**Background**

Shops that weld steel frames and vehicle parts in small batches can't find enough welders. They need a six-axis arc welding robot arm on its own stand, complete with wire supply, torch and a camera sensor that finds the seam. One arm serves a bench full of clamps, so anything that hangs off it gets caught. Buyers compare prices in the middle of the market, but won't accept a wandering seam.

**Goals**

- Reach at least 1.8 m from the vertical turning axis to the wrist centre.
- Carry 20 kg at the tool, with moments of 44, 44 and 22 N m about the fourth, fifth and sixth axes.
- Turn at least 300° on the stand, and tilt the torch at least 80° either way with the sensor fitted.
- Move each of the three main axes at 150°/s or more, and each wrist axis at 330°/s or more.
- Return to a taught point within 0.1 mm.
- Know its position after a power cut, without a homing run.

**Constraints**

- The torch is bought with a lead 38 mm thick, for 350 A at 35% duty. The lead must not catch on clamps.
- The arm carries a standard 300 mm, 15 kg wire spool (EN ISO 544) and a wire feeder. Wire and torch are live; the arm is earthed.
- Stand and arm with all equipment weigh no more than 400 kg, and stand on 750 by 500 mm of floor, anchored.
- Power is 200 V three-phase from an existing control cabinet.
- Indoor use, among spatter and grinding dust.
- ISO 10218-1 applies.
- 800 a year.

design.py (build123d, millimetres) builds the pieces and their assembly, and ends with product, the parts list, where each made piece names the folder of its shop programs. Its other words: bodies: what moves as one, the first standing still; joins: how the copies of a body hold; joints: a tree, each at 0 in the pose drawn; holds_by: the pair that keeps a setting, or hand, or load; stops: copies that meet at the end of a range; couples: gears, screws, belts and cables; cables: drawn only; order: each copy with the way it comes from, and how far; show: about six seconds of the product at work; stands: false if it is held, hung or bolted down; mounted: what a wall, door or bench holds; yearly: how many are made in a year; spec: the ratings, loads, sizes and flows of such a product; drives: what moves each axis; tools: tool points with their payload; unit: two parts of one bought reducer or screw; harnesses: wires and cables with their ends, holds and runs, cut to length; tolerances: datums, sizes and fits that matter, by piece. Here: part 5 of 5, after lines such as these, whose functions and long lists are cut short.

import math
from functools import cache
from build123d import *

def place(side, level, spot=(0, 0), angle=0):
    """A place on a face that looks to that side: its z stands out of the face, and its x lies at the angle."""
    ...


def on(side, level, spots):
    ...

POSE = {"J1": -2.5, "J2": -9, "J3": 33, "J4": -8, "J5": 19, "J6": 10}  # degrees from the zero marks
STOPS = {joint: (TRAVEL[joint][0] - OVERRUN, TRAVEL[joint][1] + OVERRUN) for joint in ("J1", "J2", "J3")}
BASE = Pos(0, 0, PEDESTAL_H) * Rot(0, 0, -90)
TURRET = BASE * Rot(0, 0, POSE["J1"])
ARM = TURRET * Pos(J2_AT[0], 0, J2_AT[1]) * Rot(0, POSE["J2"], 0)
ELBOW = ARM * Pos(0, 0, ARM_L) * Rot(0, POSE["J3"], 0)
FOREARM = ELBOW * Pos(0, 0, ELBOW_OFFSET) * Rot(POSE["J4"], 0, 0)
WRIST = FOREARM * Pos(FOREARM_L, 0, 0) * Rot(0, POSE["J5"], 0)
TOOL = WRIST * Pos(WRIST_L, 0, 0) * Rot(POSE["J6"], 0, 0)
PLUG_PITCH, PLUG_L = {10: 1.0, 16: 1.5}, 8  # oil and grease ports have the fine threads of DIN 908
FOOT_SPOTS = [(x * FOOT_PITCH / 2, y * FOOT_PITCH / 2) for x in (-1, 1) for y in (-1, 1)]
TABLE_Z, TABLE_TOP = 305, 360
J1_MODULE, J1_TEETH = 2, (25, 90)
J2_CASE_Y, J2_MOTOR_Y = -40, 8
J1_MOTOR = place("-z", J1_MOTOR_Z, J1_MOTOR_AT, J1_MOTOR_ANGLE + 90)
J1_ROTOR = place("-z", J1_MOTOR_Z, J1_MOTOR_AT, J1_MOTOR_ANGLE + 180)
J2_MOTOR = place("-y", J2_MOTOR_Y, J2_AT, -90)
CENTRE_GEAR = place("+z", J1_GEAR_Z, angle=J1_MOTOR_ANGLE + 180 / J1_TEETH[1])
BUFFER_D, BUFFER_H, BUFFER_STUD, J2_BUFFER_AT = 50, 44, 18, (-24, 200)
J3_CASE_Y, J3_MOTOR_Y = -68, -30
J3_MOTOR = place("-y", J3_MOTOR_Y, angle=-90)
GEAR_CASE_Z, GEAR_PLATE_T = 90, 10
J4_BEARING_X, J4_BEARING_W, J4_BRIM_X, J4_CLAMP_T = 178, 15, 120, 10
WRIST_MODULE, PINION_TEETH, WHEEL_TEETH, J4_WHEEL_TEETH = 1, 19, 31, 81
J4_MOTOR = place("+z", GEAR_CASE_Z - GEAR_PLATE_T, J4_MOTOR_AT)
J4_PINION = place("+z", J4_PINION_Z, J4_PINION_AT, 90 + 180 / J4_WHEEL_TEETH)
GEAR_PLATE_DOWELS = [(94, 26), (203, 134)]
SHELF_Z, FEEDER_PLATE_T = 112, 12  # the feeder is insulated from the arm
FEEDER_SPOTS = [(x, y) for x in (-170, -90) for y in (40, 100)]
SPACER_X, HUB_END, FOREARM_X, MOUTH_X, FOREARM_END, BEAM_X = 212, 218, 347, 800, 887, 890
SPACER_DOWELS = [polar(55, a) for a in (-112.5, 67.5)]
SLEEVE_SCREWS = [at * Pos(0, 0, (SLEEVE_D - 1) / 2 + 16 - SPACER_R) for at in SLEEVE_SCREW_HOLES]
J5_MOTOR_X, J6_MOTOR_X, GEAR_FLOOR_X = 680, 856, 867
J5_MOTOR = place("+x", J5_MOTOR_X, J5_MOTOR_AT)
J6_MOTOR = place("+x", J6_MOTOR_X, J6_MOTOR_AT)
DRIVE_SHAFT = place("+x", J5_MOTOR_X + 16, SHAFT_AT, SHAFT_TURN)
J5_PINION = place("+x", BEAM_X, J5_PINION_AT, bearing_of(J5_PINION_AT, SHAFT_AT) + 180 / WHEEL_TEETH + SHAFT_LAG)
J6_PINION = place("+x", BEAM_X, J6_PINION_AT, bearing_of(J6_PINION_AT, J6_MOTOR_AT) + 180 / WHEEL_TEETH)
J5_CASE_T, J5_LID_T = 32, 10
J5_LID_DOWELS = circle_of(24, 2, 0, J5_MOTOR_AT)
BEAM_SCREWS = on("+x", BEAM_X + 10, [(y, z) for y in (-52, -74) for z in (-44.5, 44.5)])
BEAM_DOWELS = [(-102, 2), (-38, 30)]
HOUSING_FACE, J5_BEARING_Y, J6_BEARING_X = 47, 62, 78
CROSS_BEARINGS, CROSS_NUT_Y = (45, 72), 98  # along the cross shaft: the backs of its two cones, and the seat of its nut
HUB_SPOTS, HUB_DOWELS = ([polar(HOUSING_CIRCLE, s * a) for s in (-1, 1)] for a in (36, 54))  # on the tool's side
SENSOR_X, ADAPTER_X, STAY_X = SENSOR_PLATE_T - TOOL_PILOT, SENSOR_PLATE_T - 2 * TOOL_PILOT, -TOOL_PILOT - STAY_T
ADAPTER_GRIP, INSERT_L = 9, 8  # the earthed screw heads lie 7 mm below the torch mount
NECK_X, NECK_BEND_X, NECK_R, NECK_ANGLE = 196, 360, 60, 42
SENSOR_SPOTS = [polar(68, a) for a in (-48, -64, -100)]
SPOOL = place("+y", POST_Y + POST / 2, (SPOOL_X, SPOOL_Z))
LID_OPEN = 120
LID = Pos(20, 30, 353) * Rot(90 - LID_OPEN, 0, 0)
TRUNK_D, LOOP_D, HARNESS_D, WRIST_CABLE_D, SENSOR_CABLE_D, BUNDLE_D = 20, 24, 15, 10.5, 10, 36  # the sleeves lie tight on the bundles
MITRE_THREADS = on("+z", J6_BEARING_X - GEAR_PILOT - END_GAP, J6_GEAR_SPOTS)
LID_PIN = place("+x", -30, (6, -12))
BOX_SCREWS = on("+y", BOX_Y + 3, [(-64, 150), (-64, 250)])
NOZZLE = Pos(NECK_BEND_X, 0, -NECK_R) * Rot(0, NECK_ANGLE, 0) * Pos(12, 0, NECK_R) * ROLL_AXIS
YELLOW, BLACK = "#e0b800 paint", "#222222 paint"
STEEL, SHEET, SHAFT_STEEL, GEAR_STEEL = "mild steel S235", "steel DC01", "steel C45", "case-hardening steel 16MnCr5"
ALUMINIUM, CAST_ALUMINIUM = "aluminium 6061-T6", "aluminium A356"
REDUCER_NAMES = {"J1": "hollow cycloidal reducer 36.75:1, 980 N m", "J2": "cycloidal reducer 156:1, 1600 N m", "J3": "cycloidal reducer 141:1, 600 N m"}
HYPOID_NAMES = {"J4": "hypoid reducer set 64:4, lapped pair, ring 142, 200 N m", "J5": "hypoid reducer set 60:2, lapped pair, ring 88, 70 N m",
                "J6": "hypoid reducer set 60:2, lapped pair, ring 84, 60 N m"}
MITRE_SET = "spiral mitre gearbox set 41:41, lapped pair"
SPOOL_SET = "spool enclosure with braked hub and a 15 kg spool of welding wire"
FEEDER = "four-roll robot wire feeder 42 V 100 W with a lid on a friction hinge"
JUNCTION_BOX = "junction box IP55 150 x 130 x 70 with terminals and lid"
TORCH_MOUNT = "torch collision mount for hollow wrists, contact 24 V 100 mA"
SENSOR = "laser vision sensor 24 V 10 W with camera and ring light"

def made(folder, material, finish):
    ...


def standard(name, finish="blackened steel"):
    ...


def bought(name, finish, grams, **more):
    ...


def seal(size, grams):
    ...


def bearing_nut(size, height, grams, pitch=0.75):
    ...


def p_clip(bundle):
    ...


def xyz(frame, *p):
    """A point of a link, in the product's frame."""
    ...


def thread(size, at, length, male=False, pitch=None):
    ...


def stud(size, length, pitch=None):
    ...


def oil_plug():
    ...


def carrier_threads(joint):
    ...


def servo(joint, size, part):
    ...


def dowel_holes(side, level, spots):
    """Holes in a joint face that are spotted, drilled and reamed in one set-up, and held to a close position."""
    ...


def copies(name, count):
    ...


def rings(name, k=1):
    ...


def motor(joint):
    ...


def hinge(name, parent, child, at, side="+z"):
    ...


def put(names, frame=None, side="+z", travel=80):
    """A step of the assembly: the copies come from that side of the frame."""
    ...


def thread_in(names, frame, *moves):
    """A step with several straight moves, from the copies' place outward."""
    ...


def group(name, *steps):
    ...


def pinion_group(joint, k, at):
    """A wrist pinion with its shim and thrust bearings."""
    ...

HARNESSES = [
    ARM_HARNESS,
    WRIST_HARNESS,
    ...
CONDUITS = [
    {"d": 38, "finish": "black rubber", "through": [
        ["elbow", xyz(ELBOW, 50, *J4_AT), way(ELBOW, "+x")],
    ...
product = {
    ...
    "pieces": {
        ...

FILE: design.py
        "J2 motor": servo("J2", "large", "frame"),
        "J2 brake": servo("J2", "large", "brake"),
        "J2 encoder": servo("J2", "large", "encoder"),
        "J2 rotor": servo("J2", "large", "rotor"),
        "J2 input gear": bought(REDUCER_NAMES["J2"], "steel", 800),
        "J2 input screw": standard("ISO4762 M8x25"),
        "J2 motor screw": standard("ISO4762 M8x25"),
        "J1 case O-ring": standard("ORING 200x3", "black rubber"),
        "J2 case O-ring": standard("ORING 180x3", "black rubber"),
        "Motor O-ring": standard("ORING 110x3", "black rubber"),
        "Turret plug": oil_plug(),
        "Lifting eye": bought("eye bolt DIN 580 M10", "zinc steel", 110, threads=[stud(10, 17)]),
        "J1 stop dog": made("j1_stop_dog", "structural steel S355", YELLOW),
        "Dog screw": standard("ISO4762 M12x35"),
        "Shoulder cover": made("shoulder_cover", CAST_ALUMINIUM, YELLOW),
        "Cover front screw": standard("ISO4762 M6x16"),
        "Cover side screw": standard("ISO4762 M6x16"),
        "Cover top screw": standard("ISO4762 M5x6", "zinc steel"),
        "Mast clip": p_clip(TRUNK_D),
        "Mast clip screw": standard("ISO4762 M6x12"),
        "Table clip": p_clip(LOOP_D),
        "Table clip screw": standard("ISO4762 M6x12"),
        "Spool foot": made("spool_foot", STEEL, BLACK),
        "Gusset": made("gusset", STEEL, BLACK),
        "Spool post": made("spool_post", STEEL, BLACK),
        "Spool roof": made("spool_roof", STEEL, BLACK),
        "Spool foot screw": standard("ISO4762 M12x25"),
        "Spool shell": bought(SPOOL_SET, "#1c1b1b plastic", 1100, threads=[thread(12, place("-z", 0), 26)]),
        "Spool lid": bought(SPOOL_SET, "#1c1b1b plastic", 450),
        "Wire spool": bought(SPOOL_SET, "copper", 15700),
        "Spool screw": standard("ISO4762 M12x25"),
        "Wire outlet": bought("insulating wire conduit coupling with flange", "#d8d4c4 plastic", 20, material="PA6"),
        "Outlet screw": standard("ISO4762 M5x10", "zinc steel"),
        "Lower arm": made("lower_arm", CAST_ALUMINIUM, YELLOW),
        "J2 carrier": bought(REDUCER_NAMES["J2"], "steel", 13300, threads=carrier_threads("J2")),
        "J3 carrier": bought(REDUCER_NAMES["J3"], "steel", 4700, threads=carrier_threads("J3")),
        "J2 carrier washer": standard("ISO7089 M12"),
        "J2 carrier screw": standard("ISO4762 M12x45"),
        "J3 carrier washer": standard("ISO7089 M10"),
        "J3 carrier screw": standard("ISO4762 M10x40"),
        "Arm cover": made("arm_cover", SHEET, YELLOW),
        "Arm cover screw": standard("ISO4762 M5x12"),
        "Buffer": bought("rubber stop buffer 50 x 44 on a steel core with M12 stud", "black rubber", 320, threads=[stud(12, BUFFER_STUD)]),
        "Arm plug": oil_plug(),
        "Channel clip": p_clip(LOOP_D),
        "Channel clip screw": standard("ISO4762 M6x12"),
        "Arm clip": p_clip(HARNESS_D),
        "Arm clip screw": standard("ISO4762 M6x12"),
        "Bundle clip": p_clip(BUNDLE_D),
        "Bundle clip screw": standard("ISO4762 M6x16"),
        "Elbow housing": made("elbow_housing", CAST_ALUMINIUM, YELLOW),
        "J3 case": bought(REDUCER_NAMES["J3"], BLACK, 3900),
        "J3 case screw": standard("ISO4762 M8x55"),
        "J3 motor": servo("J3", "medium", "frame"),
        "J3 brake": servo("J3", "medium", "brake"),
        "J3 encoder": servo("J3", "medium", "encoder"),
        "J3 rotor": servo("J3", "medium", "rotor"),
        "J3 input gear": bought(REDUCER_NAMES["J3"], "steel", 450),
        "J3 input screw": standard("ISO4762 M8x25"),
        "J3 motor screw": standard("ISO4762 M8x25"),
        "J3 motor cover": made("j3_motor_cover", CAST_ALUMINIUM, YELLOW),
        "J3 cover screw": standard("ISO4762 M5x16"),
        "J4 bearing inner": bought("crossed roller bearing RB11015, 110 x 145 x 15", "steel", 375),
        "J4 bearing outer": bought("crossed roller bearing RB11015, 110 x 145 x 15", "steel", 375),
        "J4 clamp ring": made("j4_clamp_ring", SHAFT_STEEL, "blackened steel"),
        "J4 clamp screw": standard("ISO4762 M6x25"),
        "J4 seal": seal("120 x 140 x 12", 62),
        "Brim seal": seal("160 x 180 x 10", 62),
        "J4 hypoid pinion": bought(HYPOID_NAMES["J4"], "steel", 150, threads=[thread(10, Pos(0, 0, -17), 8, True, 0.75)]),
        "Taper bearing inner": bought("tapered roller bearing 30202, 15 x 35 x 11.75", "steel", 27),
        "Taper bearing outer": bought("tapered roller bearing 30202, 15 x 35 x 11.75", "steel", 27),
        "J4 pinion shim": bought("shim ring DIN 988 15 x 21 x 0.5", "steel", 0.5),
        "J4 bearing spacer": made("j4_bearing_spacer", SHAFT_STEEL, "steel"),
        "J4 retainer": made("j4_retainer", SHAFT_STEEL, "blackened steel"),
        "Retainer screw": standard("ISO10642 M4x12"),
        "J4 key": bought("parallel key DIN 6885 A 4 x 4 x 14", "steel", 1.7),
        "J4 wheel": made("j4_wheel", GEAR_STEEL, "steel"),
        "Shaft nut": bearing_nut(10, 5.2, 6),
        "Gear plate": made("gear_plate", ALUMINIUM, YELLOW),
        "Gear plate screw": standard("ISO4762 M5x20"),
        "Gear plate dowel": standard("ISO2338 5x16", "steel"),
        "J4 motor": servo("J4", "roll", "frame"),
        "J4 brake": servo("J4", "roll", "brake"),
        "J4 encoder": servo("J4", "roll", "encoder"),
        "J4 rotor": servo("J4", "roll", "rotor"),
        "J4 motor screw": standard("ISO4762 M5x12"),
        "Wrist pinion": made("wrist_pinion", GEAR_STEEL, "steel"),
        "J4 motor cover": made("j4_motor_cover", CAST_ALUMINIUM, YELLOW),
        "J4 cover screw": standard("ISO4762 M5x14"),
        "J4 plug": bought("angled motor connector M17 with hood", "#dcb400 plastic", 60),
        "Rear cover": made("rear_cover", "aluminium 5052-H32", YELLOW),

        "Rear cover screw": standard("ISO4762 M5x12"),
        "Wrist socket": bought("push-pull bulkhead socket M20 x 1.5, 22 crimp contacts, 5 A 250 V", "black plastic", 30, threads=[stud(20, 9)]),
        "Wrist connector": bought("push-pull cable connector, 22 crimp contacts, 5 A 250 V", "black plastic", 35),
        "J3 case O-ring": standard("ORING 130x3", "black rubber"),
        "J3 motor O-ring": standard("ORING 95x3", "black rubber"),
        "J4 motor O-ring": standard("ORING 70x2", "black rubber"),
        "Elbow plug": oil_plug(),
        "Elbow clip": p_clip(HARNESS_D),
        "Elbow clip screw": standard("ISO4762 M6x12"),
        "Sensor clip": p_clip(SENSOR_CABLE_D),
        "Sensor clip screw": standard("ISO4762 M6x10"),
        "Feeder plate": made("feeder_plate", "phenolic laminate", "black plastic"),
        "Feeder plate washer": standard("ISO7089 M8"),
        "Feeder plate screw": standard("ISO4762 M8x25"),
        "Feeder": bought(FEEDER, "#171717 plastic", 6600, threads=[thread(6, at, 14) for at in on("-z", SHELF_Z + FEEDER_PLATE_T, FEEDER_SPOTS)] + [thread(5, at * Pos(0, 0, -3), 12) for at in BOX_SCREWS]),
        "Feeder lid": bought(FEEDER, "#d8301a plastic", 200),
        "Feeder washer": standard("ISO7089 M6"),
        "Feeder screw": standard("ISO4762 M6x25"),
        "Junction box": bought(JUNCTION_BOX, "#cfc8b4 plastic", 260),
        "Junction box lid": bought(JUNCTION_BOX, "#cfc8b4 plastic", 90),
        "Box screw": standard("ISO4762 M5x12"),
        "Gas valve": bought("gas solenoid valve 24 V 5 W", "#6b655c paint", 420),
        "Valve screw": standard("ISO4762 M5x10"),
        "J4 hub": made("j4_hub", SHAFT_STEEL, "blackened steel"),
        "J4 gear shim": bought("precision shim ring 110 x 120 x 0.5", "steel", 7),
        "J4 ring gear": bought(HYPOID_NAMES["J4"], "steel", 880),
        "J4 gear screw": standard("ISO4762 M5x20"),
        "J4 through screw": standard("ISO4762 M6x70"),
        "J4 sleeve": made("j4_sleeve", ALUMINIUM, "aluminium"),
        "Sleeve O-ring": standard("ORING 83x1.5", "black rubber"),
        "Sleeve set screw": standard("ISO4026 M5x16"),
        "Guide pipe": made("guide_pipe", ALUMINIUM, "aluminium"),
        "Forearm clip": p_clip(SENSOR_CABLE_D),
        "Forearm clip screw": standard("ISO4762 M6x12"),
        "Cable bush": made("cable_bush", "acetal (POM)", "white plastic"),
        "Forearm spacer": made("forearm_spacer", ALUMINIUM, YELLOW),
        "Spacer screw": standard("ISO4762 M6x50"),
        "Dowel": standard("ISO2338 5x16", "steel"),
        "Forearm": made("forearm", CAST_ALUMINIUM, YELLOW),
        "Side cover": made("side_cover", CAST_ALUMINIUM, YELLOW),
        "Side cover screw": standard("ISO4762 M4x16"),
        "J5 motor": servo("J5", "small", "frame"),
        "J5 brake": servo("J5", "small", "brake"),
        "J5 encoder": servo("J5", "small", "encoder"),
        "J5 rotor": servo("J5", "small", "rotor"),
        "J6 motor": servo("J6", "small", "frame"),
        "J6 brake": servo("J6", "small", "brake"),
        "J6 encoder": servo("J6", "small", "encoder"),
        "J6 rotor": servo("J6", "small", "rotor"),
        "J5 motor screw": standard("ISO4762 M5x50"),
        "J6 motor screw": standard("ISO4762 M5x12"),
        "J5 gear case": made("j5_gear_case", ALUMINIUM, "aluminium"),
        "J5 gear lid": made("j5_gear_lid", ALUMINIUM, "aluminium"),
        "J5 case screw": standard("ISO4762 M5x16"),
        "J5 case dowel": bought("dowel with puller thread DIN 7979 D 5 x 16", "steel", 2),
        "J5 lid dowel": standard("ISO2338 5x16", "steel"),
        "Drive shaft": made("drive_shaft", "alloy steel 42CrMo4", "steel"),
        "Wrist wheel": made("wrist_wheel", GEAR_STEEL, "steel"),
        "Key": bought("parallel key DIN 6885 A 3 x 3 x 10", "steel", 0.7),
        "Shaft bearing inner": standard("BEARING 6800", "steel"),
        "Shaft bearing outer": standard("BEARING 6800", "steel"),
        "J5 hypoid pinion": bought(HYPOID_NAMES["J5"], "steel", 90, threads=[thread(8, Pos(0, 0, -13), 7, True, 0.75)]),
        "Pinion bearing inner": bought("angular contact ball bearing 7000 A, 10 x 26 x 8", "steel", 10),
        "Pinion bearing outer": bought("angular contact ball bearing 7000 A, 10 x 26 x 8", "steel", 10),
        "Pinion shim": bought("shim ring DIN 988 10 x 16 x 0.5", "steel", 0.5),
        "Pinion needle bearing": bought("drawn cup needle bearing HK1214 RS, with lip seal", "steel", 11),
        "Pinion spacer": made("pinion_spacer", SHAFT_STEEL, "steel"),
        "Stack shim": bought("shim ring DIN 988 19 x 26 x 0.5", "steel", 1),
        "Pinion nut": bearing_nut(8, 5.3, 5),
        "J6 hypoid pinion": bought(HYPOID_NAMES["J6"], "steel", 90, threads=[thread(8, Pos(0, 0, -13), 7, True, 0.75)]),
        "Bearing plate": made("bearing_plate", STEEL, "blackened steel"),
        "Wrist beam": made("wrist_beam", CAST_ALUMINIUM, YELLOW),
        "Beam screw": standard("ISO4762 M5x25"),
        "J5 bearing inner": bought("crossed roller bearing RA6008, 60 x 76 x 8", "steel", 45),
        "J5 bearing outer": bought("crossed roller bearing RA6008, 60 x 76 x 8", "steel", 45),
        "J5 seal": seal("65 x 80 x 6", 12),
        "J5 clamp ring": made("j5_clamp_ring", SHAFT_STEEL, "blackened steel"),
        "J5 clamp screw": standard("ISO10642 M4x10"),
        "Gear cover": made("gear_cover", ALUMINIUM, YELLOW),
        "Gear cover screw": standard("ISO4762 M4x20"),
        "Cover needle bearing": bought("drawn cup needle bearing HK1210", "steel", 5),
        "Sight glass": bought("oil sight plug M16 x 1.5 with sealing ring", "blackened steel", 14, threads=[stud(16, PLUG_L, PLUG_PITCH[16])]),
        "Wrist plug": oil_plug(),
        "Wrist housing": made("wrist_housing", CAST_ALUMINIUM, YELLOW),
        "J5 hub": made("j5_hub", SHAFT_STEEL, YELLOW),
        "Housing washer": standard("ISO7089 M5"),
        "Housing screw": standard("ISO4762 M5x25"),
        "Hub screw": standard("ISO10642 M4x16"),
        "Hub dowel": standard("ISO2338 5x16", "steel"),
        "J5 gear shim": bought("precision shim ring 60 x 67 x 0.5", "steel", 3),
        "J5 ring gear": bought(HYPOID_NAMES["J5"], "steel", 230),
        "J5 gear screw": standard("ISO4762 M4x16"),
        "Cross bearing inner": bought("tapered roller bearing 32904, 20 x 37 x 12", "steel", 28),
        "Cross bearing outer": bought("tapered roller bearing 32904, 20 x 37 x 12", "steel", 28),
        "Mitre shaft": bought(MITRE_SET, "steel", 430, threads=[thread(15, Pos(0, 0, CROSS_NUT_Y + 5.5), 6, True, 1)]),
        "Mitre shaft shim": bought("shim ring DIN 988 20 x 28 x 0.5", "steel", 1),
        "Cone shim": bought("shim ring pack DIN 988 20 x 28 x 3, chosen for the preload", "steel", 7),
        "J6 gear shim": bought("shim ring DIN 988 20 x 28 x 0.5", "steel", 1),
        "Cross shaft nut": bearing_nut(15, 5, 10, 1),
        "J6 ring gear": bought(HYPOID_NAMES["J6"], "steel", 340),
        "J6 bearing inner": bought("crossed roller bearing RA7008, 70 x 86 x 8", "steel", 50),
        "J6 bearing outer": bought("crossed roller bearing RA7008, 70 x 86 x 8", "steel", 50),
        "J6 clamp ring": made("j6_clamp_ring", SHAFT_STEEL, "blackened steel"),
        "J6 clamp screw": standard("ISO4762 M3x12"),
        "J6 seal": seal("75 x 85 x 7", 10),
        "J6 rear seal": seal("55 x 63 x 5", 4),
        "Flange": made("flange", SHAFT_STEEL, "blackened steel"),
        "Mitre ring": bought(MITRE_SET, "steel", 850, threads=[thread(4, at, 12) for at in MITRE_THREADS]),
        "Mitre ring shim": bought("precision shim ring 70 x 77 x 0.5", "steel", 3),
        "Flange screw": standard("ISO4762 M4x30"),
        "Lead guide": made("lead_guide", "acetal (POM)", "black plastic"),
        "Sensor plate": made("sensor_plate", ALUMINIUM, BLACK),
        "Insulating adapter": made("insulating_adapter", "phenolic laminate", "black plastic"),
        "Adapter insert": bought("threaded insert M4 in M6 x 8", "steel", 1, threads=[stud(6, INSERT_L), thread(4, Pos(), INSERT_L)]),
        "Adapter screw": standard("ISO4762 M4x20"),
        "Torch mount": bought(TORCH_MOUNT, "steel", 520),
        "Torch boot": bought(TORCH_MOUNT, "#1a1a1a plastic", 180),
        "Torch socket": bought(TORCH_MOUNT, "nickel", 200, threads=[thread(20, Pos(0, 0, NECK_X), 22)]),
        "Mount screw": standard("ISO4762 M4x16"),
        "Torch neck": bought("MIG torch neck 45 degrees, 350 A, with diffuser and contact tip", "nickel", 480, threads=[thread(20, place("+x", NECK_X), 18, True), thread(16, NOZZLE * Pos(0, 0, 12), 12, True)]),
        "Gas nozzle": bought("MIG gas nozzle 16 mm", "nickel", 70, threads=[thread(16, place("-z", 0), 14)]),
        "Sensor head": bought(SENSOR, "#1b1b1d paint", 1900, threads=[thread(5, at, 14) for at in on("-z", SENSOR_X, SENSOR_SPOTS)]),
        "Sensor window": bought(SENSOR, "#776a58 plastic", 15),
        "Cable stay": made("cable_stay", "stainless steel 304", "stainless steel"),
        "Sensor screw": standard("ISO4762 M5x20"),
    },
    "bodies": {
        "base": [*copies("Floor plate", 2), *copies("Leg", 4), *copies("Cross beam", 2), *copies("Side beam", 2), *copies("Beam cap", 4), "Pedestal eye-1", "Eye nut-1",
            *copies("Doubler", 2), *copies("Foot washer", 4), *copies("Foot dowel", 2),
            "Base-1", *copies("Foot screw", 4), *copies("Foot nut", 4), "J1 stop screw-1", "Connector panel-1", "Clip tab-1", *copies("Panel screw", 6),
            "Power socket-1", "Panel socket-1", *copies("Socket screw", 8), "Battery box-1", *copies("Battery box screw", 2), *copies("Standoff", 4), "Battery board-1",
            *copies("Board screw", 4), "Base clip-1", "Base clip screw-1", "Earth lock washer-1", "Earth screw-1", "Earth bolt lock washer-1", "Earth bolt-1",
            "J1 carrier-1", *copies("J1 carrier screw", 12), "Cable tube-1", *copies("Tube screw", 4)],
        "lower arm": ["Earth lock washer-2", "Earth screw-2", "Lower arm-1", "J2 carrier-1", "J3 carrier-1", *copies("J2 carrier washer", 12),
            *copies("J2 carrier screw", 12), *copies("J3 carrier washer", 10), *copies("J3 carrier screw", 10), "Arm cover-1", *copies("Arm cover screw", 6),
            "Buffer-1", *copies("Arm plug", 2), "Channel clip-1", "Channel clip screw-1", "Arm clip-1", "Arm clip screw-1", *copies("Bundle clip", 2),
            *copies("Bundle clip screw", 2)],
        "turret": ["Turret-1", "J1 case-1", *copies("J1 case screw", 8), "Centre bearing outer-1", "Tube seal-1", "J1 motor-1", "J1 brake-1", "J1 encoder-1",
            *copies("J1 motor screw", 4), "J2 case-1", *copies("J2 case screw", 12), "J2 motor-1", "J2 brake-1", "J2 encoder-1", *copies("J2 motor screw", 4),
            "J1 case O-ring-1", "J2 case O-ring-1", *copies("Motor O-ring", 2), *copies("Turret plug", 3), "Lifting eye-1", "Shoulder cover-1",
            *copies("Cover front screw", 2), "Cover side screw-1", "Mast clip-1", "Mast clip screw-1", "Table clip-1", "Table clip screw-1", "Spool foot-1",
            *copies("Gusset", 2), "Spool post-1", "Spool roof-1", *copies("Spool foot screw", 2), "Spool shell-1", "Spool lid-1", "Spool screw-1", "Wire outlet-1",
            *copies("Outlet screw", 2), "J1 stop dog-1", *copies("Dog screw", 2), *copies("Cover top screw", 2)],
        "centre gear": ["J1 input sleeve-1", "Centre gear-1", *copies("Centre gear screw", 6), "Centre bearing inner-1"],
        "J1 rotor": ["J1 rotor-1", "J1 pinion-1", "Pinion set screw-1"],
        "J2 rotor": ["J2 rotor-1", "J2 input gear-1", "J2 input screw-1"],
        "spool": ["Wire spool-1"],
        "elbow": ["Elbow housing-1", "Buffer-2", "J3 case-1", *copies("J3 case screw", 12), "J3 motor-1", "J3 brake-1", "J3 encoder-1", *copies("J3 motor screw", 4),
            "J3 motor cover-1", *copies("J3 cover screw", 2), "J4 bearing outer-1", "J4 clamp ring-1", *copies("J4 clamp screw", 12), "J4 seal-1", "Brim seal-1",
            *copies("Taper bearing outer", 2), "J4 bearing spacer-1", "J4 retainer-1", *copies("Retainer screw", 3), "Gear plate-1", *copies("Gear plate dowel", 2),
            *copies("Gear plate screw", 6), "J4 motor-1", "J4 brake-1", "J4 encoder-1", *copies("J4 motor screw", 4), "J4 motor cover-1",
            *copies("J4 cover screw", 3), *copies("J4 plug", 2), "Rear cover-1", *copies("Rear cover screw", 8), "Wrist socket-1", "Wrist connector-1", "J3 case O-ring-1",
            "J3 motor O-ring-1", "J4 motor O-ring-1", *copies("Elbow plug", 4), "Elbow clip-1", "Elbow clip screw-1", "Sensor clip-1", "Sensor clip screw-1",
            "Feeder plate-1", *copies("Feeder plate washer", 4), *copies("Feeder plate screw", 4), "Feeder-1", *copies("Feeder washer", 4),
            *copies("Feeder screw", 4), "Junction box-1", "Junction box lid-1", *copies("Box screw", 2), "Gas valve-1", *copies("Valve screw", 2)],
        "J3 rotor": ["J3 rotor-1", "J3 input gear-1", "J3 input screw-1"],
        "forearm": ["J4 bearing inner-1", "J4 hub-1", "J4 ring gear-1", *copies("J4 gear screw", 4), *copies("J4 through screw", 8), "J4 sleeve-1", "Guide pipe-1",
            "J4 gear shim-1", "Sleeve O-ring-1", *copies("Sleeve set screw", 2), *copies("J5 case dowel", 2), *copies("J5 lid dowel", 2), *copies("Stack shim", 2),
            *copies("Forearm clip", 2), *copies("Forearm clip screw", 2), "Cable bush-1", "Forearm spacer-1", *copies("Spacer screw", 7), "Dowel-1", "Dowel-2",
            "Dowel-3", "Dowel-4", "Forearm-1", "Side cover-1", *copies("Side cover screw", 6), "J5 motor-1", "J5 brake-1", "J5 encoder-1", "J6 motor-1",
            "J6 brake-1", "J6 encoder-1", *copies("J5 motor screw", 4), *copies("J6 motor screw", 4), "J5 gear case-1", "J5 gear lid-1",
            *copies("J5 case screw", 2), *copies("Shaft bearing outer", 2), *copies("Pinion bearing outer", 4), *copies("Pinion needle bearing", 2),
            *copies("Pinion spacer", 2), "Bearing plate-1", "Wrist beam-1", *copies("Beam screw", 4), "J5 bearing outer-1", "J5 seal-1", "J5 clamp ring-1",
            *copies("J5 clamp screw", 6), "Gear cover-1", *copies("Gear cover screw", 7), "Cover needle bearing-1", "Sight glass-1", "Wrist plug-1"],
        "J4 pinion": ["J4 hypoid pinion-1", *copies("Taper bearing inner", 2), "J4 pinion shim-1", "J4 key-1", "J4 wheel-1", "Shaft nut-1"],
        "J4 rotor": ["J4 rotor-1", "Wrist pinion-1"],
        "feeder lid": ["Feeder lid-1"],
        "J5 rotor": ["J5 rotor-1", "Wrist pinion-2"],
        "J6 rotor": ["J6 rotor-1", "Wrist pinion-3"],
        "drive shaft": ["Drive shaft-1", "Wrist wheel-1", "Wrist pinion-4", "Key-1", "Key-2", *copies("Shaft bearing inner", 2)],
        "J5 pinion": ["J5 hypoid pinion-1", "Pinion bearing inner-1", "Pinion bearing inner-2", "Pinion shim-1", "Wrist wheel-2", "Key-3", "Pinion nut-1"],
        "J6 pinion": ["J6 hypoid pinion-1", "Pinion bearing inner-3", "Pinion bearing inner-4", "Pinion shim-2", "Wrist wheel-3", "Key-4", "Pinion nut-2"],
        "wrist": ["J5 bearing inner-1", "Wrist housing-1", "J5 hub-1", *copies("Housing screw", 6), "J5 ring gear-1", *copies("J5 gear screw", 12),
            *copies("Housing washer", 6), *copies("Hub screw", 2), *copies("Hub dowel", 2), "J5 gear shim-1",
            *copies("Cross bearing outer", 2), "J6 bearing outer-1", "J6 clamp ring-1", *copies("J6 clamp screw", 6), "J6 seal-1", "J6 rear seal-1"],
        "cross shaft": [*copies("Cross bearing inner", 2), "Mitre shaft-1", "Mitre shaft shim-1", "Cone shim-1", "J6 gear shim-1", "J6 ring gear-1", "Cross shaft nut-1"],
        "flange": ["J6 bearing inner-1", "Flange-1", "Mitre ring-1", *copies("Flange screw", 6), "Dowel-5", "Lead guide-1", "Sensor plate-1", "Insulating adapter-1",
            *copies("Adapter screw", 6), "Torch mount-1", "Torch boot-1", "Torch socket-1", *copies("Mount screw", 4), "Torch neck-1", "Gas nozzle-1",
            "Sensor head-1", "Sensor window-1", "Cable stay-1", *copies("Sensor screw", 3), "Mitre ring shim-1", "Dowel-6", *copies("Adapter insert", 4)],
    },
    "joins": [
        # MAG fillet welds
        *[[f"Leg-{k + 1}", f"Floor plate-{k // 2 + 1}", "weld"] for k in range(4)],
        *[[f"Leg-{leg}", f"Cross beam-{beam}", "weld"] for leg, beam in ((1, 2), (2, 1), (3, 1), (4, 2))],
        *[[f"Beam cap-{cap}", f"Cross beam-{beam}", "weld"] for cap, beam in ((1, 2), (2, 1), (3, 1), (4, 2))],
        *[[f"Side beam-{side}", f"Cross beam-{beam}", "weld"] for side in (1, 2) for beam in (1, 2)],
        *[[f"Doubler-{beam}", f"Cross beam-{beam}", "weld"] for beam in (1, 2)],
        *[[f"Beam cap-{cap}", f"Doubler-{beam}", "weld"] for cap, beam in ((1, 2), (2, 1), (3, 1), (4, 2))],
        *[[name, "Spool foot-1", "weld"] for name in ("Gusset-1", "Gusset-2", "Spool post-1")],
        ["Spool roof-1", "Spool post-1", "weld"],
        ["Clip tab-1", "Connector panel-1", "weld"],
        ["Spool lid-1", "Spool shell-1", "snap"],
        # the small gears are driven by their keys, and kept on by retaining compound
        *[[gear, shaft, "glue"] for gear, shaft in (
            ("Wrist pinion-1", "J4 rotor-1"), ("Wrist pinion-2", "J5 rotor-1"), ("Wrist pinion-3", "J6 rotor-1"),
            ("Wrist pinion-4", "Drive shaft-1"), ("Wrist wheel-1", "Drive shaft-1"))],
        # seals, bearings, dowels and tubes
        *[[a, b, "press"] for a, b in (
            ("Tube seal-1", "Turret-1"), ("J4 seal-1", "Elbow housing-1"), ("Brim seal-1", "Elbow housing-1"), ("J5 seal-1", "Wrist beam-1"),
            ("J6 seal-1", "J6 clamp ring-1"), ("J6 rear seal-1", "Wrist housing-1"),
            ("Cable bush-1", "Forearm spacer-1"), ("Guide pipe-1", "Forearm-1"), ("Dowel-5", "Flange-1"), *[(dowel, "Forearm-1") for dowel in copies("Dowel", 4)],
            ("Dowel-6", "Insulating adapter-1"), *[(dowel, "Elbow housing-1") for dowel in copies("Gear plate dowel", 2)], *[(dowel, "Wrist housing-1") for dowel in copies("Hub dowel", 2)],
            *[(dowel, "J5 gear case-1") for dowel in copies("J5 case dowel", 2) + copies("J5 lid dowel", 2)],
            ("J4 plug-1", "J4 motor-1"), ("J4 plug-2", "J4 encoder-1"), ("Wrist connector-1", "Wrist socket-1"),  # pushed in and locked by a coupling ring
            ("Pinion needle bearing-1", "Wrist beam-1"), ("Pinion needle bearing-2", "Wrist beam-1"), ("Cover needle bearing-1", "Gear cover-1"),
            ("Centre bearing inner-1", "Centre gear-1"), ("Foot dowel-1", "Cross beam-2"), ("Foot dowel-2", "Cross beam-1"),
            ("Shaft bearing outer-1", "J5 gear lid-1"),
            ("Taper bearing inner-2", "J4 hypoid pinion-1"), ("Shaft bearing inner-1", "Drive shaft-1"), ("Shaft bearing inner-2", "Drive shaft-1"))],
    ],
    "joints": [
        hinge("J1", "base", "turret", BASE * Pos(0, 0, TABLE_Z - 30)),
        hinge("J2", "turret", "lower arm", ARM * Pos(0, J2_CASE_Y - 30, 0), "+y"),
        hinge("J3", "lower arm", "elbow", ELBOW * Pos(0, J3_CASE_Y - 24, 0), "+y"),
        hinge("J4", "elbow", "forearm", FOREARM * Pos(J4_BEARING_X + J4_BEARING_W / 2, 0, 0), "+x"),
        hinge("J5", "forearm", "wrist", WRIST * Pos(0, -J5_BEARING_Y - 4, 0), "+y"),
        hinge("J6", "wrist", "flange", WRIST * Pos(J6_BEARING_X + 4, 0, 0), "+x"),
        hinge("centre gear", "turret", "centre gear", TURRET * CENTRE_GEAR),
        hinge("J1 rotor", "turret", "J1 rotor", TURRET * J1_MOTOR, "-z"),
        hinge("J2 rotor", "turret", "J2 rotor", TURRET * J2_MOTOR, "-z"),
        hinge("J3 rotor", "elbow", "J3 rotor", ELBOW * J3_MOTOR, "-z"),
        hinge("J4 pinion", "elbow", "J4 pinion", ELBOW * J4_PINION),
        hinge("J4 rotor", "elbow", "J4 rotor", ELBOW * J4_MOTOR),
        hinge("J5 pinion", "forearm", "J5 pinion", FOREARM * J5_PINION),
        hinge("drive shaft", "forearm", "drive shaft", FOREARM * DRIVE_SHAFT),
        hinge("J5 rotor", "forearm", "J5 rotor", FOREARM * J5_MOTOR),
        hinge("cross shaft", "wrist", "cross shaft", WRIST * Pos(0, -J5_BEARING_Y, 0), "+y"),
        hinge("J6 pinion", "forearm", "J6 pinion", FOREARM * J6_PINION),
        hinge("J6 rotor", "forearm", "J6 rotor", FOREARM * J6_MOTOR),
        {**hinge("spool", "turret", "spool", TURRET * SPOOL * Pos(0, 0, 68)), "holds_by": ["Spool shell-1", "Wire spool-1"]},  # the hub's own brake
        {**hinge("feeder lid", "elbow", "feeder lid", ELBOW * LID * LID_PIN * Pos(0, 0, -67)), "range": [0, LID_OPEN], "holds_by": ["Feeder-1", "Feeder lid-1"]},
    ],
    "stops": [
        *[{"joint": joint, "at": angle - POSE[joint], "between": pair}
          for joint, pair in (("J1", ["J1 stop dog-1", "J1 stop screw-1"]), ("J2", ["Buffer-1", "Turret-1"]), ("J3", ["Buffer-2", "Lower arm-1"])) for angle in STOPS[joint]],
        *[{"joint": "feeder lid", "at": angle, "between": ["Feeder lid-1", "Feeder-1"]} for angle in (0, LID_OPEN)],
    ],
    "couples": [
        {"follows": "centre gear", "drive": "J1", "ratio": -36.75, "between": ["J1 input sleeve-1", "J1 carrier-1"], "unit": True},
        {"follows": "J1 rotor", "drive": "centre gear", "ratio": -J1_TEETH[1] / J1_TEETH[0], "between": ["J1 pinion-1", "Centre gear-1"]},
        {"follows": "J2 rotor", "drive": "J2", "ratio": 156, "between": ["J2 input gear-1", "J2 carrier-1"], "unit": True},
        {"follows": "J3 rotor", "drive": "J3", "ratio": -141, "between": ["J3 input gear-1", "J3 carrier-1"], "unit": True},
        {"follows": "J4 pinion", "drive": "J4", "ratio": 16, "between": ["J4 hypoid pinion-1", "J4 ring gear-1"], "unit": True},
        {"follows": "J4 rotor", "drive": "J4 pinion", "ratio": -J4_WHEEL_TEETH / PINION_TEETH, "between": ["Wrist pinion-1", "J4 wheel-1"]},
        {"follows": "J5 pinion", "drive": "J5", "ratio": 30, "between": ["J5 hypoid pinion-1", "J5 ring gear-1"], "unit": True},
        {"follows": "drive shaft", "drive": "J5 pinion", "ratio": -WHEEL_TEETH / PINION_TEETH, "between": ["Wrist pinion-4", "Wrist wheel-2"]},
        {"follows": "J5 rotor", "drive": "drive shaft", "ratio": -WHEEL_TEETH / PINION_TEETH, "between": ["Wrist pinion-2", "Wrist wheel-1"]},
        {"follows": "cross shaft", "drive": "J6", "ratio": 1, "between": ["Mitre shaft-1", "Mitre ring-1"], "unit": True},
        {"follows": "J6 pinion", "drive": "cross shaft", "ratio": 30, "between": ["J6 hypoid pinion-1", "J6 ring gear-1"], "unit": True},
        {"follows": "J6 rotor", "drive": "J6 pinion", "ratio": -WHEEL_TEETH / PINION_TEETH, "between": ["Wrist pinion-3", "Wrist wheel-3"]},
    ],
    # Rated: motor torque x ratio x efficiency (cycloidal 0.8, hypoid 0.7), or the reducer's own rating if that is less.
    "drives": [
        {"joint": "J1", "by": ["J1 motor-1", "J1 rotor-1"], "rated": 980, "peak": 2450, "speed": 200, "brake": True},
        {"joint": "J2", "by": ["J2 motor-1", "J2 rotor-1"], "rated": 1490, "peak": 3700, "speed": 175, "brake": True},
        {"joint": "J3", "by": ["J3 motor-1", "J3 rotor-1"], "rated": 540, "peak": 1350, "speed": 190, "brake": True},
        {"joint": "J4", "by": ["J4 motor-1", "J4 rotor-1"], "rated": 66, "peak": 155, "speed": 430, "brake": True},
        {"joint": "J5", "by": ["J5 motor-1", "J5 rotor-1"], "rated": 70, "peak": 145, "speed": 375, "brake": True},
        {"joint": "J6", "by": ["J6 motor-1", "J6 rotor-1"], "rated": 43, "peak": 95, "speed": 610, "brake": True, "with": "J5"},
    ],
    "tools": [{"on": "Flange-1", "at": xyz(TOOL), "payload_kg": 20}],
    "harnesses": HARNESSES,
    "cables": CONDUITS,
    "order": [
        # pedestal
        put(copies("Floor plate", 2)), put(copies("Leg", 4), BASE), put(copies("Cross beam", 2), BASE), put("Doubler-1", BASE, "+x"), put("Doubler-2", BASE, "-x"),
        put(copies("Side beam", 2), BASE, travel=140), put(copies("Beam cap", 4), BASE, travel=140), put(copies("Foot dowel", 2), BASE),
        # base and turret, on the bench
        group("J1 reducer", put(["J1 case-1", "J1 carrier-1", "J1 input sleeve-1"]), put("Centre gear-1", BASE), put(copies("Centre gear screw", 6), BASE), put(rings("Centre bearing"), BASE)),
        group("J1 motor", put(motor("J1")), put("J1 pinion-1", BASE, "-z"), put("Pinion set screw-1", TURRET * J1_ROTOR, "+y")),
        group("turret",
              put("Turret-1"), put("Tube seal-1", BASE, "-z"), put("J1 case O-ring-1", BASE, "-z"),
              put("@J1 reducer", BASE, "-z"), put(copies("J1 case screw", 8), BASE, "-z", 110),
              put("Cable tube-1", BASE, "-z", 150), put(copies("Tube screw", 4), BASE, "-z"), put("Base-1", BASE, "-z"), put(copies("J1 carrier screw", 12), BASE, "-z", 270)),
        put("@turret", BASE), *[thread_in(f"Foot screw-{k + 1}", BASE, (0, 0, 75), (x, y, 0)) for k, (x, y) in enumerate(FOOT_SPOTS)],
        *[thread_in(f"Foot {piece}-{k + 1}", BASE, (0, 0, -30), (x, 0, 0)) for piece in ("washer", "nut") for k, (x, y) in enumerate(FOOT_SPOTS)],
        thread_in("J1 stop screw-1", BASE, (0, 0, 25), (60, 0, 0)), put("J1 stop dog-1", TURRET, "-x"), put(copies("Dog screw", 2), TURRET, "-x"),
        put("Earth bolt lock washer-1", BASE, "-x"), put("Earth bolt-1", BASE, "-x"),
        put(copies("Turret plug", 2), TURRET), put("Turret plug-3", TURRET, "+y"), put("Lifting eye-1", TURRET),
        put("J2 case O-ring-1", TURRET, "-y"), put("Motor O-ring-1", TURRET), put("Motor O-ring-2", TURRET, "+y", 140),
        put(["J2 case-1", "J2 carrier-1"], TURRET, "-y", 110), put(copies("J2 case screw", 12), TURRET, "-y", 110),
        group("J2 motor", put(motor("J2")), put("J2 input gear-1", TURRET, "-y"), put("J2 input screw-1", TURRET, "-y")),
        put("@J2 motor", TURRET, "+y", 240), put(copies("J2 motor screw", 4), TURRET, "+y", 240),
        put("Mast clip-1", TURRET, "+y"), put("Table clip-1", TURRET),
        put("@J1 motor", TURRET, travel=360), put(copies("J1 motor screw", 4), TURRET, travel=300),
        # lower arm
        put("Lower arm-1", ARM, "-y", 100), put(copies("J2 carrier washer", 12), ARM, "-y"), put(copies("J2 carrier screw", 12), ARM, "-y", 110), put("Buffer-1", ARM, "+y"), put(copies("Arm plug", 2), ARM, "-y"),
        put(["Channel clip-1", "Arm clip-1", "Earth lock washer-2"], ARM, "-y"),
        # elbow, on the bench
        group("J4 pinion", put("J4 hypoid pinion-1"), put("J4 pinion shim-1", ELBOW, "-z"),
              put(rings("Taper bearing", 2), ELBOW, "-z"), put("J4 bearing spacer-1", ELBOW, "-z"), put(rings("Taper bearing"), ELBOW, "-z"), put("J4 key-1", ELBOW * J4_PINION, "+x")),
        group("J4 motor", put(motor("J4")), put(["Wrist pinion-1", "J4 motor O-ring-1"], ELBOW), put("Gear plate-1", ELBOW), put(copies("J4 motor screw", 4), ELBOW)),
        group("J3 motor", put(motor("J3")), put("J3 input gear-1", ELBOW, "-y"), put("J3 input screw-1", ELBOW, "-y")),
        group("elbow",
              put("Elbow housing-1"), put(rings("J4 bearing"), ELBOW, "-x", 120), put("J4 clamp ring-1", ELBOW, "-x", 120), put(copies("J4 clamp screw", 12), ELBOW, "-x", 120),
              put("J4 seal-1", ELBOW, "+x"), put("J4 hub-1", ELBOW, "+x"), put("J4 gear shim-1", ELBOW, "-x", 120), put("J4 ring gear-1", ELBOW, "-x", 120), put(copies("J4 gear screw", 4), ELBOW, "-x", 120),
              put("@J4 pinion", ELBOW, "-z", 130), put("J4 retainer-1", ELBOW, "-z"), put(copies("Retainer screw", 3), ELBOW, "-z"), put("J4 wheel-1", ELBOW, "-z"), put("Shaft nut-1", ELBOW, "-z"),
              put(copies("Gear plate dowel", 2), ELBOW, "-z"), put("@J4 motor", ELBOW, "-z"), put(copies("Gear plate screw", 6), ELBOW, "-z"), put("Elbow clip-1", ELBOW, "-z"),
              put("J3 case O-ring-1", ELBOW, "-y"), put("J3 motor O-ring-1", ELBOW, "+y"),
              put(["J3 case-1", "J3 carrier-1"], ELBOW, "-y"), put(copies("J3 case screw", 12), ELBOW, "-y"), put("Buffer-2", ELBOW, "-y"),
              put("@J3 motor", ELBOW, "+y", 120), put(copies("J3 motor screw", 4), ELBOW, "+y", 180),
              put("Elbow plug-1", ELBOW), put("Elbow plug-2", ELBOW, "+y"), put(["Elbow plug-3", "Elbow plug-4"], ELBOW, "-z"), put("Wrist socket-1", ELBOW, "+y")),
        put("@elbow", ELBOW, "+y"), put(copies("J3 carrier washer", 10), ARM, "-y"), put(copies("J3 carrier screw", 10), ARM, "-y", 110),
        # wrist, on the bench
        pinion_group("J5", 1, FOREARM * J5_PINION), pinion_group("J6", 2, FOREARM * J6_PINION),
        group("flange", put("Flange-1"), put(rings("J6 bearing"), TOOL, "-x"), put("Mitre ring shim-1", TOOL, "-x"), put("Mitre ring-1", TOOL, "-x"),
              put(copies("Flange screw", 6), TOOL, "+x"), put("Dowel-5", TOOL, "+x")),
        group("cross shaft", put("Mitre shaft-1"), put("Mitre shaft shim-1", WRIST, "-y"), put(rings("Cross bearing"), WRIST, "-y"), put("Cone shim-1", WRIST, "-y")),
        group("J5 hub", put("J5 hub-1"), put("@cross shaft", WRIST, "+y"), put(rings("Cross bearing", 2), WRIST, "-y"), put("J6 gear shim-1", WRIST, "-y")),
        group("wrist head",
              put("Wrist housing-1"), put(copies("Hub dowel", 2), WRIST, "-y"), put("@J5 hub", WRIST, "-y"), put(copies("Hub screw", 2), WRIST, "-y"),
              put(copies("Housing washer", 6), WRIST, "+y"), put(copies("Housing screw", 6), WRIST, "+y"), put("J6 rear seal-1", WRIST, "+x"), put("@flange", WRIST, "+x"),
              put("J6 clamp ring-1", WRIST, "+x"), put(copies("J6 clamp screw", 6), WRIST, "+x"), put("J6 seal-1", WRIST, "+x")),
        group("gear cover", put("Gear cover-1"), put("Cover needle bearing-1", WRIST, "+y")),
        group("wrist",
              put("Wrist beam-1"), put(copies("Pinion needle bearing", 2), FOREARM, "-x", 120),
              put("J5 seal-1", WRIST, "+y"), put(rings("J5 bearing"), WRIST, "-y"), put("J5 clamp ring-1", WRIST, "-y"), put(copies("J5 clamp screw", 6), WRIST, "-y"),
              put("@wrist head", WRIST, "+y", 100), put("J5 gear shim-1", WRIST, "-y"), put("J5 ring gear-1", WRIST, "-y"), put(copies("J5 gear screw", 12), WRIST, "-y"),
              put("@J5 pinion", FOREARM, "-x", 150), put("@J6 pinion", FOREARM, "-x", 150),
              put("J6 ring gear-1", WRIST, "-y"), put("Cross shaft nut-1", WRIST, "-y"),
              put("Bearing plate-1", FOREARM, "-x"), put(["Wrist wheel-2", "Wrist wheel-3"], FOREARM, "-x"), put(copies("Pinion nut", 2), FOREARM, "-x"),
              put("@gear cover", WRIST, "-y"), put(copies("Gear cover screw", 7), WRIST, "-y"), put(["Sight glass-1", "Wrist plug-1"], WRIST, "-y")),
        # forearm, on the bench
        group("drive shaft", put("Drive shaft-1"), put(rings("Shaft bearing", 2), FOREARM, "+x"), put(rings("Shaft bearing"), FOREARM, "-x"), put("J5 gear lid-1", FOREARM, "-x"),
              put("Key-1", FOREARM * DRIVE_SHAFT, "+x"), put("Wrist wheel-1", FOREARM, "-x")),
        group("J5 drive", put(motor("J5")), put("Wrist pinion-2", FOREARM, "+x"), put("J5 gear case-1", FOREARM, "+x"), put(copies("J5 lid dowel", 2), FOREARM, "+x"),
              put("@drive shaft", FOREARM, "+x"), put(copies("J5 motor screw", 4), FOREARM, "+x")),
        group("forearm",
              put("Forearm-1"), put(["Dowel-1", "Dowel-2"], FOREARM, "-x"), put(["Dowel-3", "Dowel-4"], FOREARM, "+x"),
              thread_in(motor("J6"), FOREARM, (-31, 0, 0), (0, -100, 0)), put(copies("J6 motor screw", 4), FOREARM, "+x"), put("Wrist pinion-3", FOREARM, "+x"),
              thread_in("@J5 drive", FOREARM, (-31, 0, 0), (0, -100, 0)), put(copies("J5 case dowel", 2), FOREARM), put(copies("J5 case screw", 2), FOREARM),
              thread_in("Key-2", FOREARM * DRIVE_SHAFT, (3, 0, 0), (0, 0, 40)), put("Wrist pinion-4", FOREARM, "+x"),
              put("@wrist", FOREARM, "+x"), *[thread_in(f"Beam screw-{k + 1}", FOREARM, (27, 0, 0), (0, 0, at.position.Z)) for k, at in enumerate(BEAM_SCREWS)],
              put("Guide pipe-1", FOREARM, "-x"), put("Forearm spacer-1", FOREARM, "-x", 290), put(copies("Spacer screw", 7), FOREARM, "-x", 160), put("Cable bush-1", FOREARM, "-x", 160)),
        group("sleeve", put("J4 sleeve-1"), put("Sleeve O-ring-1", FOREARM, "+x")),
        put("@forearm", FOREARM, "+x", 160), put(copies("J4 through screw", 8), FOREARM, "-x", 170), put("@sleeve", FOREARM, "-x", 160),
        *[put(f"Sleeve set screw-{k + 1}", FOREARM * at) for k, at in enumerate(SLEEVE_SCREWS)], put("Brim seal-1", FOREARM, "-x"),

        # connector panel, with the harness clipped and earthed to it on the bench; the other clips are closed once it is laid, before the covers go on
        group("panel", put("Connector panel-1"), put("Clip tab-1", BASE, "+x"), put(copies("Standoff", 4), BASE, "+x"), put("Battery board-1", BASE, "+x"), put(copies("Board screw", 4), BASE, "+x"),
              put(["Power socket-1", "Panel socket-1", "Battery box-1"], BASE, "-x"), put([*copies("Socket screw", 8), *copies("Battery box screw", 2)], BASE, "-x"),
              put(["Base clip-1", "Earth lock washer-1"], BASE), put(["Base clip screw-1", "Earth screw-1"], BASE)),
        put("@panel", BASE, "-x", 130), put(copies("Panel screw", 6), BASE, "-x"),
        put("Mast clip screw-1", TURRET, "+y"), put("Table clip screw-1", TURRET), put(["Channel clip screw-1", "Arm clip screw-1", "Earth screw-2"], ARM, "-y"), put("Elbow clip screw-1", ELBOW, "-z"),
        put("J3 motor cover-1", ELBOW, "+y", 200), put(copies("J3 cover screw", 2), ELBOW, "+y", 220),
        put("J4 motor cover-1", ELBOW, "-z", 260), put(copies("J4 cover screw", 3), ELBOW, "-z", 240), put(copies("J4 plug", 2), ELBOW, "+x"), put("Wrist connector-1", ELBOW, "+y"),
        put("Side cover-1", FOREARM, "-y"), put(copies("Side cover screw", 6), FOREARM, "-y"), put("Rear cover-1", ELBOW, "-x"), put(copies("Rear cover screw", 8), ELBOW, "-x"),
        put("Arm cover-1", ARM, "-y"), put(copies("Arm cover screw", 6), ARM, "-y"), put(copies("Bundle clip", 2), ARM, "-y"),
        put("Shoulder cover-1", TURRET, "+y", 220), put(copies("Cover front screw", 2), TURRET, "+x"), put("Cover side screw-1", TURRET, "+y"), put(copies("Cover top screw", 2), TURRET),
        # welding equipment
        put("Pedestal eye-1", BASE, "+y"), put("Eye nut-1", BASE, "-y"),
        group("spool", put("Spool foot-1"), put("Spool post-1", TURRET), put(copies("Gusset", 2), TURRET), put("Spool roof-1", TURRET), put("Wire outlet-1", TURRET), put(copies("Outlet screw", 2), TURRET),
              put(["Spool shell-1", "Wire spool-1"], TURRET, "+y", 220), put("Spool screw-1", TURRET, "-y"), put("Spool lid-1", TURRET, "+y", 160)),
        put("@spool", TURRET, "+y", 120), thread_in(copies("Spool foot screw", 2), TURRET, (0, 40, 0), (0, 0, 10), (0, 30, 0), (200, 0, 0)),
        put("Feeder plate-1", ELBOW), put(copies("Feeder plate washer", 4), ELBOW), put(copies("Feeder plate screw", 4), ELBOW),
        put(["Feeder-1", "Feeder lid-1"], ELBOW, "-x", 280), put(copies("Feeder washer", 4), ELBOW, "-z"), put(copies("Feeder screw", 4), ELBOW, "-z"),
        put("Junction box-1", ELBOW, "+y"), put(copies("Box screw", 2), ELBOW, "+y"), put("Junction box lid-1", ELBOW, "+y"), put(copies("Bundle clip screw", 2), ARM, "-y"),
        put("Gas valve-1", ELBOW, "+y"), put(copies("Valve screw", 2), ELBOW, "+y"),
        put("Lead guide-1", TOOL, "+x", 100), put("Sensor plate-1", TOOL, "+x"), put("Insulating adapter-1", TOOL, "+x"), put(copies("Adapter screw", 6), TOOL, "+x"),
        put([*copies("Adapter insert", 4), "Dowel-6"], TOOL, "+x"), put("Torch mount-1", TOOL, "+x"), put(copies("Mount screw", 4), TOOL, "+x"), put(["Torch boot-1", "Torch socket-1"], TOOL, "+x"),
        put(["Sensor head-1", "Sensor window-1"], TOOL, "+x", 260), put("Cable stay-1", TOOL, "-x", 12), put(copies("Sensor screw", 3), TOOL, "-x", 24),
        put("Torch neck-1", TOOL, "+x"), put("Gas nozzle-1", TOOL * NOZZLE),
        put("Sensor clip-1", ELBOW, "+y"), put("Forearm clip-1", FOREARM), put("Forearm clip-2", FOREARM, "+y"),
        put("Sensor clip screw-1", ELBOW, "+y"), put("Forearm clip screw-1", FOREARM), put("Forearm clip screw-2", FOREARM, "+y"),
    ],
    "show": [
        {"move": {"J1": -35, "J2": 28, "J3": -18, "J4": 25, "J5": 8, "J6": -30}, "seconds": 1.2},
        {"move": {"J1": 25, "J2": 34, "J3": -25, "J4": -25, "J5": 12, "J6": 30}, "seconds": 2.2, "steady": True},
        {"move": {"J1": 45, "J2": 10, "J3": -35, "J4": -80, "J5": 45, "J6": 140}, "seconds": 1.2},
        {"move": {"J1": 10, "J2": -5, "J3": -20, "J4": 40, "J5": -40, "J6": -140}, "seconds": 1.2},
        {"move": {"J1": 0, "J2": 0, "J3": 0, "J4": 0, "J5": 0, "J6": 0}, "seconds": 1},
    ],
    "tolerances": {
        "Elbow housing": {"features": dowel_holes("-z", GEAR_CASE_Z, GEAR_PLATE_DOWELS)},
        "Gear plate": {"features": dowel_holes("+z", GEAR_CASE_Z, GEAR_PLATE_DOWELS)},
        "Forearm spacer": {"features": dowel_holes("+x", FOREARM_X, SPACER_DOWELS)},
        "Forearm": {"features": dowel_holes("-x", FOREARM_X, SPACER_DOWELS)},
        "Wrist beam": {"features": dowel_holes("-x", BEAM_X, BEAM_DOWELS)},
        "J5 gear case": {"features": dowel_holes("+x", J5_MOTOR_X + J5_CASE_T, J5_LID_DOWELS)},
        "J5 gear lid": {"features": dowel_holes("-x", J5_MOTOR_X + J5_CASE_T, J5_LID_DOWELS)},
        "Wrist housing": {"features": dowel_holes("-y", -HOUSING_FACE, HUB_DOWELS)},
        "J5 hub": {"features": dowel_holes("-z", HOUSING_FACE, HUB_DOWELS)},
    },
    "stands": False,
    "mounted": copies("Floor plate", 2),
    # 250 kg of arm; pedestal, full spool, feeder, torch and sensor are estimated at 90 kg.
    "spec": {"grams": 340000, "volts": 200, "loads": [{"joint": joint, "newton_metres": moment} for joint, moment in (("J4", 44), ("J5", 44), ("J6", 22))]},
}
